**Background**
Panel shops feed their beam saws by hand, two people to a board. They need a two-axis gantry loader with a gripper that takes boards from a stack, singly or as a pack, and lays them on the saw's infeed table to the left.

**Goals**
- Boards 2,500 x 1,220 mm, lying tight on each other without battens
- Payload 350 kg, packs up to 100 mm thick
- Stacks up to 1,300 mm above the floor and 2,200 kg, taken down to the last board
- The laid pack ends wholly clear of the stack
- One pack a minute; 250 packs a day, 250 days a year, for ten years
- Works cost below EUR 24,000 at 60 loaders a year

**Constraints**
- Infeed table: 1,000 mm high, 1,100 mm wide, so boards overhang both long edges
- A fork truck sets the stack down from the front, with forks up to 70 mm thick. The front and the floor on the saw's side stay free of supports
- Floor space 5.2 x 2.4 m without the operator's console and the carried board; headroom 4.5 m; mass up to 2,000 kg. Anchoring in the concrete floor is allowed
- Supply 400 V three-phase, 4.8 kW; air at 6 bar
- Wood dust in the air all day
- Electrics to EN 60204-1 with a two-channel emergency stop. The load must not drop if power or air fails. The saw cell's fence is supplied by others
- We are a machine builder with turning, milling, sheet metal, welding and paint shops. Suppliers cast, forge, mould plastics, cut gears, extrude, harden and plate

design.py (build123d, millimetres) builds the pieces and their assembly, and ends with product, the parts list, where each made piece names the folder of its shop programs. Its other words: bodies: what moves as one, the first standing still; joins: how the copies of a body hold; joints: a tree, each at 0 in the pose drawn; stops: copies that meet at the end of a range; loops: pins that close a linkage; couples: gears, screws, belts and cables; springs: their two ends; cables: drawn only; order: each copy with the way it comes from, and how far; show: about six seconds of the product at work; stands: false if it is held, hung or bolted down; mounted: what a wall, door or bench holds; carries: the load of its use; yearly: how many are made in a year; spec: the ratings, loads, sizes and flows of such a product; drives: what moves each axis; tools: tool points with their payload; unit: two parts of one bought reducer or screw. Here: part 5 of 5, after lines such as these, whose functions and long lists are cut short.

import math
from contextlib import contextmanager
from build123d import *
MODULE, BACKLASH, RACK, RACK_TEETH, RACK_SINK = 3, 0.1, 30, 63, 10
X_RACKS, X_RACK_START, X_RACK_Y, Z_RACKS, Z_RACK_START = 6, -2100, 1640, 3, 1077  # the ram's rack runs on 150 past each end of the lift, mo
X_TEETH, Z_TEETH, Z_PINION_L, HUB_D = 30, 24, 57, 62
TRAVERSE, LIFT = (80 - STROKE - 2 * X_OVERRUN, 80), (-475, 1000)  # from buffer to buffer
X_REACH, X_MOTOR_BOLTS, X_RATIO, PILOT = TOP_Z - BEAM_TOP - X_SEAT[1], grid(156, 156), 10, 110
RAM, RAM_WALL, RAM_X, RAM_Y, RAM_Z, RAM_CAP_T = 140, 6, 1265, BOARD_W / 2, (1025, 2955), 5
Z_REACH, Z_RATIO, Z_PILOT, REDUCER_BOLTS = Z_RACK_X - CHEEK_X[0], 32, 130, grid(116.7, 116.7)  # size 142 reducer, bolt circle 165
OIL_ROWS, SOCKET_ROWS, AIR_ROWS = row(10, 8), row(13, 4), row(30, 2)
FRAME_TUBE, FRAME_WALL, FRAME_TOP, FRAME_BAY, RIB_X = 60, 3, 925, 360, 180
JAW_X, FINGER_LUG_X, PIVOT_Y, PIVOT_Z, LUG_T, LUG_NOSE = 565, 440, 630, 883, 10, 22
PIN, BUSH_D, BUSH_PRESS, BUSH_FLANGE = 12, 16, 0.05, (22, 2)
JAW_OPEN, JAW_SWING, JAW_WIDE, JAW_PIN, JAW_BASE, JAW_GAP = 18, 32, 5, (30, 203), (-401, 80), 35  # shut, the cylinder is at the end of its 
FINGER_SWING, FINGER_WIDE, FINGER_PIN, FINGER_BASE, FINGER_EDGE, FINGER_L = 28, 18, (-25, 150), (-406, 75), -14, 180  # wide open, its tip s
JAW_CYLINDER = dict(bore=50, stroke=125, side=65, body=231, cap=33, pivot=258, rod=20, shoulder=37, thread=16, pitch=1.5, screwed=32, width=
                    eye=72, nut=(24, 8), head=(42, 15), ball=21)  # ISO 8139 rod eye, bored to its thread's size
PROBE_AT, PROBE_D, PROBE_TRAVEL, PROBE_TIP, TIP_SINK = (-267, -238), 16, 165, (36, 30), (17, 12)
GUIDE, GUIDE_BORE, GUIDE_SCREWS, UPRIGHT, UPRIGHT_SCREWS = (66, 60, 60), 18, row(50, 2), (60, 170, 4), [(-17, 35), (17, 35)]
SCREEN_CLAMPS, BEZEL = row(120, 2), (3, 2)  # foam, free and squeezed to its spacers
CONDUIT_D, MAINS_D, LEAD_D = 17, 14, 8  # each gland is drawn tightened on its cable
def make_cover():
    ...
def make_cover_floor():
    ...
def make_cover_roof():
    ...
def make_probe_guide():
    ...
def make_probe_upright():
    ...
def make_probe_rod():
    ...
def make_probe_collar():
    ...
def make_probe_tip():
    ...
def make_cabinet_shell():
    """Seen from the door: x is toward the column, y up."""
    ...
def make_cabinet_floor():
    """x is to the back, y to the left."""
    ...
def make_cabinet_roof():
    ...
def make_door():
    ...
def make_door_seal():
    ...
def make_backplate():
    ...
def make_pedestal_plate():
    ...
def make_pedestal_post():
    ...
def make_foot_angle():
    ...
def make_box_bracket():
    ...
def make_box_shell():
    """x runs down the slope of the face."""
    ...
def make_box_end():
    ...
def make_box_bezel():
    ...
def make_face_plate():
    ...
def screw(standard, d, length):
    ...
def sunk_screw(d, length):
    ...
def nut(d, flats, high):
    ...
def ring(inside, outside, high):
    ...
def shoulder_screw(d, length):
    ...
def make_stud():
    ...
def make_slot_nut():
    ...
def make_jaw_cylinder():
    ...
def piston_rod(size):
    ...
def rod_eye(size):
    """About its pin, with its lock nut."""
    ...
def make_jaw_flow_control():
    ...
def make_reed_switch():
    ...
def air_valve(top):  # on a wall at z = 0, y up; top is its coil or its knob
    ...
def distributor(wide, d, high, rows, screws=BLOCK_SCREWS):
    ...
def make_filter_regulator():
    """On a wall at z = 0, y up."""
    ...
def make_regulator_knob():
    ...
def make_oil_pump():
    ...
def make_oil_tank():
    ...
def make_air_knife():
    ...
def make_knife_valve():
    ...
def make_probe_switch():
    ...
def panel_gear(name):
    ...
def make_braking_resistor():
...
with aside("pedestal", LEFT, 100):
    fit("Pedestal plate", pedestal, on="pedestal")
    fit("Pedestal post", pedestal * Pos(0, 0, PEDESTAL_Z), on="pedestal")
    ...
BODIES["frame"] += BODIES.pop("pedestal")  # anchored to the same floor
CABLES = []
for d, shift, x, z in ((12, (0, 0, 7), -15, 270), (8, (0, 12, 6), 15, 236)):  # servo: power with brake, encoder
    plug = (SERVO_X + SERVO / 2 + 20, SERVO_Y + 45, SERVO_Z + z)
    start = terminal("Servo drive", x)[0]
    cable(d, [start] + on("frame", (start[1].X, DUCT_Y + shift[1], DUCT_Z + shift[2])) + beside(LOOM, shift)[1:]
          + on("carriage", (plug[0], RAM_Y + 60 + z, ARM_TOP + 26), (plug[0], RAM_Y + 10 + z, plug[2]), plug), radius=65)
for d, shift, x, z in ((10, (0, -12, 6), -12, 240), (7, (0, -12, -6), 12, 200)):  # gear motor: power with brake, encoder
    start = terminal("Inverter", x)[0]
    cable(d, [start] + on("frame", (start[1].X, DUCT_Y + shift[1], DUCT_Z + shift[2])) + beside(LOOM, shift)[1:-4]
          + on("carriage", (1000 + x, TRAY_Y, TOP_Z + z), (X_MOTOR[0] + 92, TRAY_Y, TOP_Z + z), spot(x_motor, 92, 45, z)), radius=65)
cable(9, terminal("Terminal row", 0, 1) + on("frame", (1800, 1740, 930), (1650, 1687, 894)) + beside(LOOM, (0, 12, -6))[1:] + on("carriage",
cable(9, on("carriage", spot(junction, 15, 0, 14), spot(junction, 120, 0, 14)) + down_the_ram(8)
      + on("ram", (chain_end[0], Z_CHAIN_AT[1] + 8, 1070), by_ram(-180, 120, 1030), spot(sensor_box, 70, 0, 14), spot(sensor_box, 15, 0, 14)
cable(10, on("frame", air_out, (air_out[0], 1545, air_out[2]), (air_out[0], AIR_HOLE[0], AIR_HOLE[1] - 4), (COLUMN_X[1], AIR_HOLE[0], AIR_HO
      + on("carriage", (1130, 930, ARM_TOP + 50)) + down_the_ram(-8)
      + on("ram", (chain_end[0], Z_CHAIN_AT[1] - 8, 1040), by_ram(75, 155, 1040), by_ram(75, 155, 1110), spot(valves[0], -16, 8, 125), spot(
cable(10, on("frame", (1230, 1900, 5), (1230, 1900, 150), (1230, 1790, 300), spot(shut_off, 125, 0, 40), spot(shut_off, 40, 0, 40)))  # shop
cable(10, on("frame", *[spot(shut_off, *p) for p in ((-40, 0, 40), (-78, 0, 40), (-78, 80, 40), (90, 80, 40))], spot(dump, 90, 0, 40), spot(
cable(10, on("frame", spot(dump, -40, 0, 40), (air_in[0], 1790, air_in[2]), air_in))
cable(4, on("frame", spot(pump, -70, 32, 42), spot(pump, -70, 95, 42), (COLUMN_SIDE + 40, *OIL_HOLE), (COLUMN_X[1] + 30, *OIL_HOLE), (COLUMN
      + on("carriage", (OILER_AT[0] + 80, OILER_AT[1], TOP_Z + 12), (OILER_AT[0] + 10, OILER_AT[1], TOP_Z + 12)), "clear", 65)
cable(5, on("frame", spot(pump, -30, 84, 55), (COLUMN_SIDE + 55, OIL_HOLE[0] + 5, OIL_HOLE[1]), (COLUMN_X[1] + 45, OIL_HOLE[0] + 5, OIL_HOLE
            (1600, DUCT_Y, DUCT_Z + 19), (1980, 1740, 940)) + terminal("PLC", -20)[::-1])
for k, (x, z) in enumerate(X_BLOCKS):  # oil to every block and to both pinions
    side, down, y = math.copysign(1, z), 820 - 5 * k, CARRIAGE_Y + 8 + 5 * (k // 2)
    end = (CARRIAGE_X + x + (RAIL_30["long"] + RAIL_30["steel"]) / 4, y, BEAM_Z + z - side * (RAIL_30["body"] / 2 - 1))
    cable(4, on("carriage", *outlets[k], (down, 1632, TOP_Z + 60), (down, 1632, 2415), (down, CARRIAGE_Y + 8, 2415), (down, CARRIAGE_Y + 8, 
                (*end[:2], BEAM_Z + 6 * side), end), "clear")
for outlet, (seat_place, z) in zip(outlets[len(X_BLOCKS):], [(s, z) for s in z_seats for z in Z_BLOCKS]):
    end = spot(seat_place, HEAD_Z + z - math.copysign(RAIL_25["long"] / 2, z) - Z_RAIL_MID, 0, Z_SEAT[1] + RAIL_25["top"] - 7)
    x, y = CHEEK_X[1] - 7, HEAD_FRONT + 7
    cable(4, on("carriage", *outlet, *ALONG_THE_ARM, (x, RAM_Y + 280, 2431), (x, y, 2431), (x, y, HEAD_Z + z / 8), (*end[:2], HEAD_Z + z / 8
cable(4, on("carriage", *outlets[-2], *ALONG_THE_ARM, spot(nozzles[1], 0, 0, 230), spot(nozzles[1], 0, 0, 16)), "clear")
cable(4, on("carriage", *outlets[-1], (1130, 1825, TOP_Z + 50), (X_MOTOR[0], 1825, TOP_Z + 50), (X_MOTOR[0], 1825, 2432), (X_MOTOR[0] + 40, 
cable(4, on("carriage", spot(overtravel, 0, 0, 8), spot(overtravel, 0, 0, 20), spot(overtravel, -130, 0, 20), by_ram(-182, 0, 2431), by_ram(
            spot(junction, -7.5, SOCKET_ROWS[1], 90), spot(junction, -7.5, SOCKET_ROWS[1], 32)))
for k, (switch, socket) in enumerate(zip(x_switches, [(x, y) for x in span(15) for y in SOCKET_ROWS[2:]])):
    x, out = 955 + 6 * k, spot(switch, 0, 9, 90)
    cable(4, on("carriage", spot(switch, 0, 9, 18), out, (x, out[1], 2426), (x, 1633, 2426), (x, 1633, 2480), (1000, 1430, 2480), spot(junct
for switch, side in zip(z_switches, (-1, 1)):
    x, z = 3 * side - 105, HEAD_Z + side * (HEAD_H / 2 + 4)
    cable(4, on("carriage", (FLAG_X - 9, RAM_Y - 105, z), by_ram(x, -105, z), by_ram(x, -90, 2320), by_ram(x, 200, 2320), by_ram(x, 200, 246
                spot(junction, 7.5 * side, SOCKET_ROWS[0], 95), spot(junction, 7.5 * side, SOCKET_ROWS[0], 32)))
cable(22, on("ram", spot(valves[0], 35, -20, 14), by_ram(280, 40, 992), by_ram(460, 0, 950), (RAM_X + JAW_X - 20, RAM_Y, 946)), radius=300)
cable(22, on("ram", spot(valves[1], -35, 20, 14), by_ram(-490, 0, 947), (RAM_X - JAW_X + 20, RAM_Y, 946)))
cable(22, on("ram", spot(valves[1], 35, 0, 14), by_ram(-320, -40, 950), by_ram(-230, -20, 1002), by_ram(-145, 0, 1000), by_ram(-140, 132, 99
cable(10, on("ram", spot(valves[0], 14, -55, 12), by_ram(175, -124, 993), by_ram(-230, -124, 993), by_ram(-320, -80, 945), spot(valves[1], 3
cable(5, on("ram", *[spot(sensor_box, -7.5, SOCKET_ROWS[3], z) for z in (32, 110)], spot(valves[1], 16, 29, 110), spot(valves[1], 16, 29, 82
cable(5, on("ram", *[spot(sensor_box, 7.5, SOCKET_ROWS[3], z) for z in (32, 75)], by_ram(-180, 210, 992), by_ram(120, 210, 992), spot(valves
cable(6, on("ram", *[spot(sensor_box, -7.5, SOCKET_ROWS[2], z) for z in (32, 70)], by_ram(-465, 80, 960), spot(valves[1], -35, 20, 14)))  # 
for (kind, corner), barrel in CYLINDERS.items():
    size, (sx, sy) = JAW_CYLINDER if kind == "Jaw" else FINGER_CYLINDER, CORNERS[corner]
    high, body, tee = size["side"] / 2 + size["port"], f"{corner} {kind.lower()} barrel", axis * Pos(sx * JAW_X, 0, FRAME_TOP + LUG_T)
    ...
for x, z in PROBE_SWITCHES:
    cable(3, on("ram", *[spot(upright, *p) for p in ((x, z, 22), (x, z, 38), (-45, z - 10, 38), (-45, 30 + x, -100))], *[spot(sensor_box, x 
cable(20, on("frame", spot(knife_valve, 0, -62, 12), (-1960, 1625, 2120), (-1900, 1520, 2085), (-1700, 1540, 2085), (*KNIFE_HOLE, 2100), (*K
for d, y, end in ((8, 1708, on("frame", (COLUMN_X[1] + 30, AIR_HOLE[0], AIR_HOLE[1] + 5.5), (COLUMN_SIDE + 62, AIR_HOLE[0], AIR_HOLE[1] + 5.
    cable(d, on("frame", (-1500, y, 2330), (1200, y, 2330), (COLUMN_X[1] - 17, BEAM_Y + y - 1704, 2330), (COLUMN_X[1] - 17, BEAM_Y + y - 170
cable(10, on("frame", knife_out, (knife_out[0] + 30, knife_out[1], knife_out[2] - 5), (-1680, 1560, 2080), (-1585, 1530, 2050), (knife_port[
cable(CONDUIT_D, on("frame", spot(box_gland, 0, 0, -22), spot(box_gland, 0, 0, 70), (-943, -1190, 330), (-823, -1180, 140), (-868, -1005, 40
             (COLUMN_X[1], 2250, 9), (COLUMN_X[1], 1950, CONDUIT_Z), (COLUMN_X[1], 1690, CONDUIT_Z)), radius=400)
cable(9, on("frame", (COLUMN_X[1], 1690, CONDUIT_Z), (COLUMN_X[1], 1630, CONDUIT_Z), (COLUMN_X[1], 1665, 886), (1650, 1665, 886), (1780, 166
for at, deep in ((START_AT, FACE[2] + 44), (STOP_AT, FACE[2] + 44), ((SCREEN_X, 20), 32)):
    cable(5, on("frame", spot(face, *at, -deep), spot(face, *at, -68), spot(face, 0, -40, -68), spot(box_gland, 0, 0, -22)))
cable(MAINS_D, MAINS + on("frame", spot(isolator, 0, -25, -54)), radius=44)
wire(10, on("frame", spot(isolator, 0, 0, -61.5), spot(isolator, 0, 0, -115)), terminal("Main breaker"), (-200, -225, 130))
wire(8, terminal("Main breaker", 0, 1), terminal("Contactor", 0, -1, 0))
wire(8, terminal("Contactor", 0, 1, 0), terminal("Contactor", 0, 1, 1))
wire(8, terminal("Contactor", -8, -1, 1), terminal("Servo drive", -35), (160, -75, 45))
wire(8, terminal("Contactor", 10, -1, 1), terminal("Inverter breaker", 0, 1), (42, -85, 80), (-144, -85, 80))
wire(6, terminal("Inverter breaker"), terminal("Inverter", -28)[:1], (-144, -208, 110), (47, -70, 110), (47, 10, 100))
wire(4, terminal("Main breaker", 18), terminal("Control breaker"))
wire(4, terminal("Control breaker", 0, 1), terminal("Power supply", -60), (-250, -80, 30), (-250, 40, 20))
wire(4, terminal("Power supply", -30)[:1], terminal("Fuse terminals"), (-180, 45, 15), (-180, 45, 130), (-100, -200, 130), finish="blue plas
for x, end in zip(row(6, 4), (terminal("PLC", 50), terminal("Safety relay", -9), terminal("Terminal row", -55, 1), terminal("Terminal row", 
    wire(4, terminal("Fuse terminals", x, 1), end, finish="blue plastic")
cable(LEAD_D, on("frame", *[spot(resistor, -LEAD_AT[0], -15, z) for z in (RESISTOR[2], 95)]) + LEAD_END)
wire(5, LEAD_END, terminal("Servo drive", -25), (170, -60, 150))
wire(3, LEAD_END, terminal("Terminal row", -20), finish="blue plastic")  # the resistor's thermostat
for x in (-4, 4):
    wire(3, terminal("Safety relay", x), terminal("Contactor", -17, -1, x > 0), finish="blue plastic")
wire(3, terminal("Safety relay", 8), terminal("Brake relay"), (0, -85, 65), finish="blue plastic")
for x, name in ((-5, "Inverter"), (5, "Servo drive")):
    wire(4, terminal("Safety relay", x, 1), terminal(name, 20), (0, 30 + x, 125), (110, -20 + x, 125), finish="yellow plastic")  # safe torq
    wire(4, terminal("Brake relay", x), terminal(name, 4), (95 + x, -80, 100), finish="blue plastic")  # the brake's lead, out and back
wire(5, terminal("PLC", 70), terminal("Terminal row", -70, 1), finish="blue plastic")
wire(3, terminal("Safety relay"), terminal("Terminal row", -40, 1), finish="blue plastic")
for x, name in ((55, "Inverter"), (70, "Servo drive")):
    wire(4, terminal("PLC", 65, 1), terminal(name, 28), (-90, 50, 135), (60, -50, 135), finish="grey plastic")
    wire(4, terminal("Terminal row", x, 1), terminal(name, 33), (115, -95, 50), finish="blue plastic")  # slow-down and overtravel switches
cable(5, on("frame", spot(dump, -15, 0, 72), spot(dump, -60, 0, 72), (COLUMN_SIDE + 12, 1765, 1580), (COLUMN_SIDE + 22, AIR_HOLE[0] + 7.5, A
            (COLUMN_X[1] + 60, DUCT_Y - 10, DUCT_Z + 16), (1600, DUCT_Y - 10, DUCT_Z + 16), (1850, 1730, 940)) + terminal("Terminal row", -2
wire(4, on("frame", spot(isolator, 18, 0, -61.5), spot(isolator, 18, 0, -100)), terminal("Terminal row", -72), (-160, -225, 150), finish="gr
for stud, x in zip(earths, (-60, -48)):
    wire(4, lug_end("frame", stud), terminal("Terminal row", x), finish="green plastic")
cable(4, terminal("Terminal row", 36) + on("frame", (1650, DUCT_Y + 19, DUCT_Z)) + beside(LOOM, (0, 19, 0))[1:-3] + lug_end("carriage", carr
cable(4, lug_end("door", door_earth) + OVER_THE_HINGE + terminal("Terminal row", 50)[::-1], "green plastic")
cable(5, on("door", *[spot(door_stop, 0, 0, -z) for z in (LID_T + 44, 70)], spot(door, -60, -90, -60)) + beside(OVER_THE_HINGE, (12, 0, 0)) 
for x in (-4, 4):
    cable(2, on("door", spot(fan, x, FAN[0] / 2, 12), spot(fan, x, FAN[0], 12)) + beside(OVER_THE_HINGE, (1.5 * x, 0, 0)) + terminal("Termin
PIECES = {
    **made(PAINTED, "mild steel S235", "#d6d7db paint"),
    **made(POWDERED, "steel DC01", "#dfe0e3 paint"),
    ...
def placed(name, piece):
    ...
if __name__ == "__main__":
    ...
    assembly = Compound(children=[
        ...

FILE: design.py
        *placed("Jaw eye screw", shoulder_screw(JAW_CYLINDER["thread"], JAW_GAP + 2 * LUG_T)),  # Jaw eye screw
        *placed("Lock nut M12", nut(12, 18, 14.4)),  # Lock nut M12
        *placed("Washer M8", ring(8.4, 16, 1.6)),  # Washer M8
        *placed("Jaw pivot screw", shoulder_screw(PIN, FRAME_TUBE + LUG_T)),  # Jaw pivot screw
        *placed("Jaw cylinder", make_jaw_cylinder()),  # Jaw cylinder
        *placed("Jaw piston rod", piston_rod(JAW_CYLINDER)),  # Jaw piston rod
        *placed("Jaw rod eye", rod_eye(JAW_CYLINDER)),  # Jaw rod eye
        *placed("Jaw flow control", make_jaw_flow_control()),  # Jaw flow control
        *placed("Reed switch", make_reed_switch()),  # Reed switch
        *placed("Cylinder pivot screw", shoulder_screw(PIN, JAW_GAP + 2 * LUG_T)),  # Cylinder pivot screw
        *placed("Lock nut M10", nut(10, 16, 11.4)),  # Lock nut M10
        *placed("Probe guide", make_probe_guide()),  # Probe guide
        *placed("Probe bush", ring(PROBE_D + 0.08, GUIDE_BORE, 20)),  # Probe bush
        *placed("Probe upright", make_probe_upright()),  # Probe upright
        *placed("Probe switch", make_probe_switch()),  # Probe switch
        *placed("Switch nut", nut(8, 13, 4)),  # Switch nut
        *placed("Probe rod", make_probe_rod()),  # Probe rod
        *placed("Probe collar", make_probe_collar()),  # Probe collar
        *placed("Probe tip", make_probe_tip()),  # Probe tip
        *placed("Air distributor", distributor(40, 14, 12, AIR_ROWS)),  # Air distributor
        *placed("Stud", make_stud()),  # Stud
        *placed("Nut M20", nut(20, 30, 18)),  # Nut M20
        *placed("Thin nut M20", nut(20, 30, 10)),  # Thin nut M20
        *placed("Cover", make_cover()),  # Cover
        *placed("Cover floor", make_cover_floor()),  # Cover floor
        *placed("Cover roof", make_cover_roof()),  # Cover roof
        *placed("Oil pump", make_oil_pump()),  # Oil pump
        *placed("Oil tank", make_oil_tank()),  # Oil tank
        *placed("Filter regulator", make_filter_regulator()),  # Filter regulator
        *placed("Regulator knob", make_regulator_knob()),  # Regulator knob
        *placed("Hose bush", make_hose_bush()),  # Hose bush
        *placed("Cable gland", cable_gland(25, CONDUIT_D)),  # Cable gland
        *placed("Air knife", make_air_knife()),  # Air knife
        *placed("Knife valve", make_knife_valve()),  # Knife valve
        *placed("Shut-off valve", air_valve((16, 56))),  # Shut-off valve
        *placed("Dump valve", air_valve((30, 40))),  # Dump valve
        *placed("Cabinet shell", make_cabinet_shell()),  # Cabinet shell
        *placed("Cabinet floor", make_cabinet_floor()),  # Cabinet floor
        *placed("Cabinet roof", make_cabinet_roof()),  # Cabinet roof
        *placed("Hinge leaf", make_hinge_leaf()),  # Hinge leaf
        *placed("Backplate", make_backplate()),  # Backplate
        *placed("Servo drive", panel_gear("Servo drive")),  # Servo drive
        *placed("Inverter", panel_gear("Inverter")),  # Inverter
        *placed("Braking resistor", make_braking_resistor()),  # Braking resistor
        *placed("Power supply", panel_gear("Power supply")),  # Power supply
        *placed("DIN rail", make_din_rail()),  # DIN rail
        *placed("PLC", rail_gear("PLC")),  # PLC
        *placed("Safety relay", rail_gear("Safety relay")),  # Safety relay
        *placed("Contactor", rail_gear("Contactor")),  # Contactor
        *placed("Main breaker", rail_gear("Main breaker")),  # Main breaker
        *placed("Control breaker", rail_gear("Control breaker")),  # Control breaker
        *placed("Inverter breaker", rail_gear("Inverter breaker")),  # Inverter breaker
        *placed("Fuse terminals", rail_gear("Fuse terminals")),  # Fuse terminals
        *placed("Brake relay", rail_gear("Brake relay")),  # Brake relay
        *placed("Terminal row", rail_gear("Terminal row")),  # Terminal row
        *placed("Isolator plate", make_isolator_plate()),  # Isolator plate
        *placed("Isolator handle", make_isolator_handle()),  # Isolator handle
        *placed("Isolator block", contact_block(50, 50, 60)),  # Isolator block
        *placed("Gland nut", nut(25, 32, 6)),  # Gland nut
        *placed("Mains gland", cable_gland(25, MAINS_D)),  # Mains gland
        *placed("Lead gland", cable_gland(16, LEAD_D)),  # Lead gland
        *placed("Lead gland nut", nut(16, 22, 5)),  # Lead gland nut
        *placed("Door", make_door()),  # Door
        *placed("Door leaf", make_door_leaf()),  # Door leaf
        *placed("Door seal", make_door_seal()),  # Door seal
        *placed("Filter mat", make_filter_mat()),  # Filter mat
        *placed("Fan", make_fan()),  # Fan
        *placed("Lock nut M4", nut(4, 7, 5)),  # Lock nut M4
        *placed("Lock body", make_lock_body()),  # Lock body
        *placed("Lock plug", make_lock_plug()),  # Lock plug
        *placed("Lock ring", nut(19, 22, 4)),  # Lock ring
        *placed("Lock tongue", make_lock_tongue()),  # Lock tongue
        *placed("Mains plug", make_mains_plug()),  # Mains plug
        *placed("Pedestal plate", make_pedestal_plate()),  # Pedestal plate
        *placed("Pedestal post", make_pedestal_post()),  # Pedestal post
        *placed("Slot nut", make_slot_nut()),  # Slot nut
        *placed("Foot angle", make_foot_angle()),  # Foot angle
        *placed("Box bracket", make_box_bracket()),  # Box bracket
        *placed("Box shell", make_box_shell()),  # Box shell
        *placed("Clinch nut", make_clinch_nut()),  # Clinch nut
        *placed("Box end", make_box_end()),  # Box end
        *placed("Handle", make_handle()),  # Handle
        *placed("Box bezel", make_box_bezel()),  # Box bezel
        *placed("Spacer", ring(3.2, 6, BEZEL[1])),  # Spacer
        *placed("Face plate", make_face_plate()),  # Face plate
        *placed("Touch screen", make_touch_screen()),  # Touch screen
        *placed("Screen clamp", make_screen_clamp()),  # Screen clamp
        *placed("Stop legend", ring(22.2, 60, 1)),  # Stop legend
        *placed("Stop button", make_stop_button()),  # Stop button
        *placed("Stop contacts", contact_block(30, 40, 44)),  # Stop contacts
        *placed("Start button", make_start_button()),  # Start button
        *placed("Start legend", make_start_legend()),  # Start legend
        *placed("Start contacts", contact_block(30, 40, 44)),  # Start contacts
        *placed("Sunk screw M6x35", sunk_screw(6, 35)),  # Sunk screw M6x35
        *placed("Sunk screw M12x30", sunk_screw(12, 30)),  # Sunk screw M12x30
        *placed("Cap screw M3x25", screw("ISO4762", 3, 25)),  # Cap screw M3x25
        *placed("Cap screw M5x12", screw("ISO4762", 5, 12)),  # Cap screw M5x12
        *placed("Cap screw M5x30", screw("ISO4762", 5, 30)),  # Cap screw M5x30
        *placed("Cap screw M6x12", screw("ISO4762", 6, 12)),  # Cap screw M6x12
        *placed("Cap screw M6x14", screw("ISO4762", 6, 14)),  # Cap screw M6x14
        *placed("Cap screw M6x20", screw("ISO4762", 6, 20)),  # Cap screw M6x20
        *placed("Cap screw M6x25", screw("ISO4762", 6, 25)),  # Cap screw M6x25
        *placed("Cap screw M8x25", screw("ISO4762", 8, 25)),  # Cap screw M8x25
        *placed("Cap screw M8x30", screw("ISO4762", 8, 30)),  # Cap screw M8x30
        *placed("Cap screw M8x40", screw("ISO4762", 8, 40)),  # Cap screw M8x40
        *placed("Cap screw M10x25", screw("ISO4762", 10, 25)),  # Cap screw M10x25
        *placed("Cap screw M10x30", screw("ISO4762", 10, 30)),  # Cap screw M10x30
        *placed("Cap screw M10x35", screw("ISO4762", 10, 35)),  # Cap screw M10x35
        *placed("Cap screw M12x55", screw("ISO4762", 12, 55)),  # Cap screw M12x55
        *placed("Cap screw M16x40", screw("ISO4762", 16, 40)),  # Cap screw M16x40
        *placed("Button screw M3x10", screw("ISO7380", 3, 10)),  # Button screw M3x10
        *placed("Button screw M4x8", screw("ISO7380", 4, 8)),  # Button screw M4x8
        *placed("Button screw M4x35", screw("ISO7380", 4, 35)),  # Button screw M4x35
        *placed("Button screw M5x8", screw("ISO7380", 5, 8)),  # Button screw M5x8
        *placed("Button screw M5x10", screw("ISO7380", 5, 10)),  # Button screw M5x10
        *placed("Button screw M5x16", screw("ISO7380", 5, 16)),  # Button screw M5x16
        *placed("Button screw M6x12", screw("ISO7380", 6, 12)),  # Button screw M6x12
        *placed("Button screw M6x20", screw("ISO7380", 6, 20)),  # Button screw M6x20
        *placed("Button screw M8x20", screw("ISO7380", 8, 20)),  # Button screw M8x20
    ])

X_TURN, Z_TURN = (math.degrees(2 / (MODULE * teeth)) for teeth in (X_TEETH, Z_TEETH))  # degrees of the pinion a millimetre
JAWS_SHUT, JAWS_WIDE = ({f"{c} jaw": angle for c in CORNERS} for angle in (-JAW_SWING, JAW_WIDE))
FINGERS_SHUT, FINGERS_WIDE = ({f"{c} finger": angle for c in CORNERS} for angle in (-FINGER_SWING, FINGER_WIDE))

product = {
    "name": "Two-axis gantry panel loader with grippers",
    "yearly": 60,
    "pieces": PIECES,
    "bodies": BODIES,
    "joins": JOINS,
    "joints": JOINTS,
    "loops": LOOPS,
    "stops": [{"joint": "traverse", "at": TRAVERSE[0], "between": ["Striker-1", "Beam buffer-1"]}, {"joint": "traverse", "at": TRAVERSE[1], "between": ["Striker-2", "Beam buffer-2"]},
              {"joint": "lift", "at": LIFT[0], "between": ["Ram buffer-2", "Stop lug-2"]}, {"joint": "lift", "at": LIFT[1], "between": ["Ram buffer-1", "Stop lug-1"]},
              {"joint": "probe", "at": 0, "between": ["Probe collar-1", "Probe guide-1"]}, {"joint": "probe", "at": PROBE_TRAVEL, "between": ["Probe tip-1", "Shelf-1"]}, *STOPS],
    "springs": SPRINGS,
    "couples": [{"follows": "traverse pinion", "drive": "traverse", "ratio": -X_TURN, "between": ["Traverse pinion-1", f"Rack-{X_RACKS}"]},
                {"follows": "traverse rotor", "drive": "traverse pinion", "ratio": X_RATIO, "between": ["Gear motor rotor-1", "Gear motor shaft-1"], "unit": True},
                {"follows": "lift pinion", "drive": "lift", "ratio": Z_TURN, "between": ["Lift pinion-1", f"Rack-{X_RACKS + 2}"]},
                {"follows": "lift rotor", "drive": "lift pinion", "ratio": Z_RATIO, "between": ["Reducer input-1", "Reducer output-1"], "unit": True}],
    "drives": [
        # 5.1 N m x 10 x 0.9 on a 45 mm radius, at 140 rpm
        {"joint": "traverse", "by": ["Gear motor housing-1", "Gear motor rotor-1"], "rated": 1020, "peak": 2000, "speed": 660, "brake": True},
        # 15 N m x 32 x 0.9 on a 36 mm radius, at 78 rpm; the peak is the reducer's; the brake holds 17.8 kN, three times the full load
        {"joint": "lift", "by": ["Servo case-1", "Servo rotor-1"], "rated": 12000, "peak": 18000, "speed": 295, "brake": True},
        # 70% of the cylinder's push at 6 bar, on its lever as it closes on the pack
        *[{"joint": f"{c} {kind.lower()}", "by": [f"{kind} cylinder-{k}", f"{kind} piston rod-{k}"], "rated": rated, "peak": peak, "speed": 50}
          for kind, rated, peak in (("Jaw", 133, 190), ("Finger", 29, 41)) for k, c in enumerate(CORNERS, 1)]],
    "tools": [{"on": "Frame plate-1", "at": [RAM_X, RAM_Y, 810], "payload_kg": 350}],

    # Rails: 3 x 400 V, 10 A from the mains gland through the isolator (32 A), the breaker (C20) and two contactors in series (18 A); the inverter has a breaker of its own (C6);
    #   24 V, 6.5 A from the power supply behind the control breaker (C4), through four 2 A fuses: PLC and screen; stop circuit and lift brake; switches and fan; valves and pump;
    #   air at 6 bar through the lockable shut-off valve, the dump valve and the filter regulator.
    # Lift servo (9 A, 18 peak) and its brake: servo drive, 12 mm cable; its encoder: 8 mm cable. Braking resistor (140 W mean): servo drive, 8 mm lead.
    # Traverse motor (1.9 A) and its brake: inverter, 10 mm cable; its encoder: 7 mm cable. Each brake is fed through two contacts of the brake relay.
    # Four slow-down and three overtravel switches: sensor box on the arm and 9 mm cable, then past the PLC to the drives' own creep and limit inputs. The lift creeps at 60 mm/s and stops in 7.
    # Reed, probe and pressure switches, jaw and finger valves: sensor box on the shelf, 9 mm cable to the PLC, which lifts only with four jaws shut and over 5 bar.
    # Knife valve and oil pump: PLC outputs, 5 mm cables. Fan: 24 V terminals. Touch screen and start button: conduit to the PLC. Dump valve: safety relay, 5 mm cable.
    # Both stop buttons and the resistor's thermostat: two channels to the safety relay. It opens both drives' safe torque off, and drops the brake relay, both contactors,
    #   the dump valve and the valves' supply. Without power the valves vent every hose, and the check valves in the cylinders' ports hold the jaws where they are.
    # The fence or light curtain of the saw's cell joins the stop chain at the terminals. Earth: a wire each to cabinet, frame, door and carriage, and a core to each motor.
    "cables": CABLES,
    "order": STEPS[0],
    "show": [{"move": {"lift": -445, "probe": 105, **JAWS_WIDE, **FINGERS_WIDE}, "seconds": 1.6}, {"move": JAWS_SHUT, "seconds": 0.8}, {"move": {"lift": 550}, "seconds": 3.5},
             {"move": FINGERS_SHUT, "seconds": 1}, {"move": {"traverse": -2660}, "seconds": 4.1}, {"move": {"lift": 250, **FINGERS_WIDE}, "seconds": 1.1},
             {"move": {**JAWS_WIDE, "probe": 0}, "seconds": 0.8}],
    "carries": [{"on": [f"Jaw plate-{k}" for k in range(1, 5)], "newtons": 3430}],
    "stands": False,
    "mounted": soles[2:] + column_soles + ["Pedestal plate-1"],  # loose, the loader would tip with full load at the beam's tip
    "spec": {"size": [4700, 3220, 2900], "grams": 1600000, "volts": 400, "watts": 4800},  # the size includes the console
}
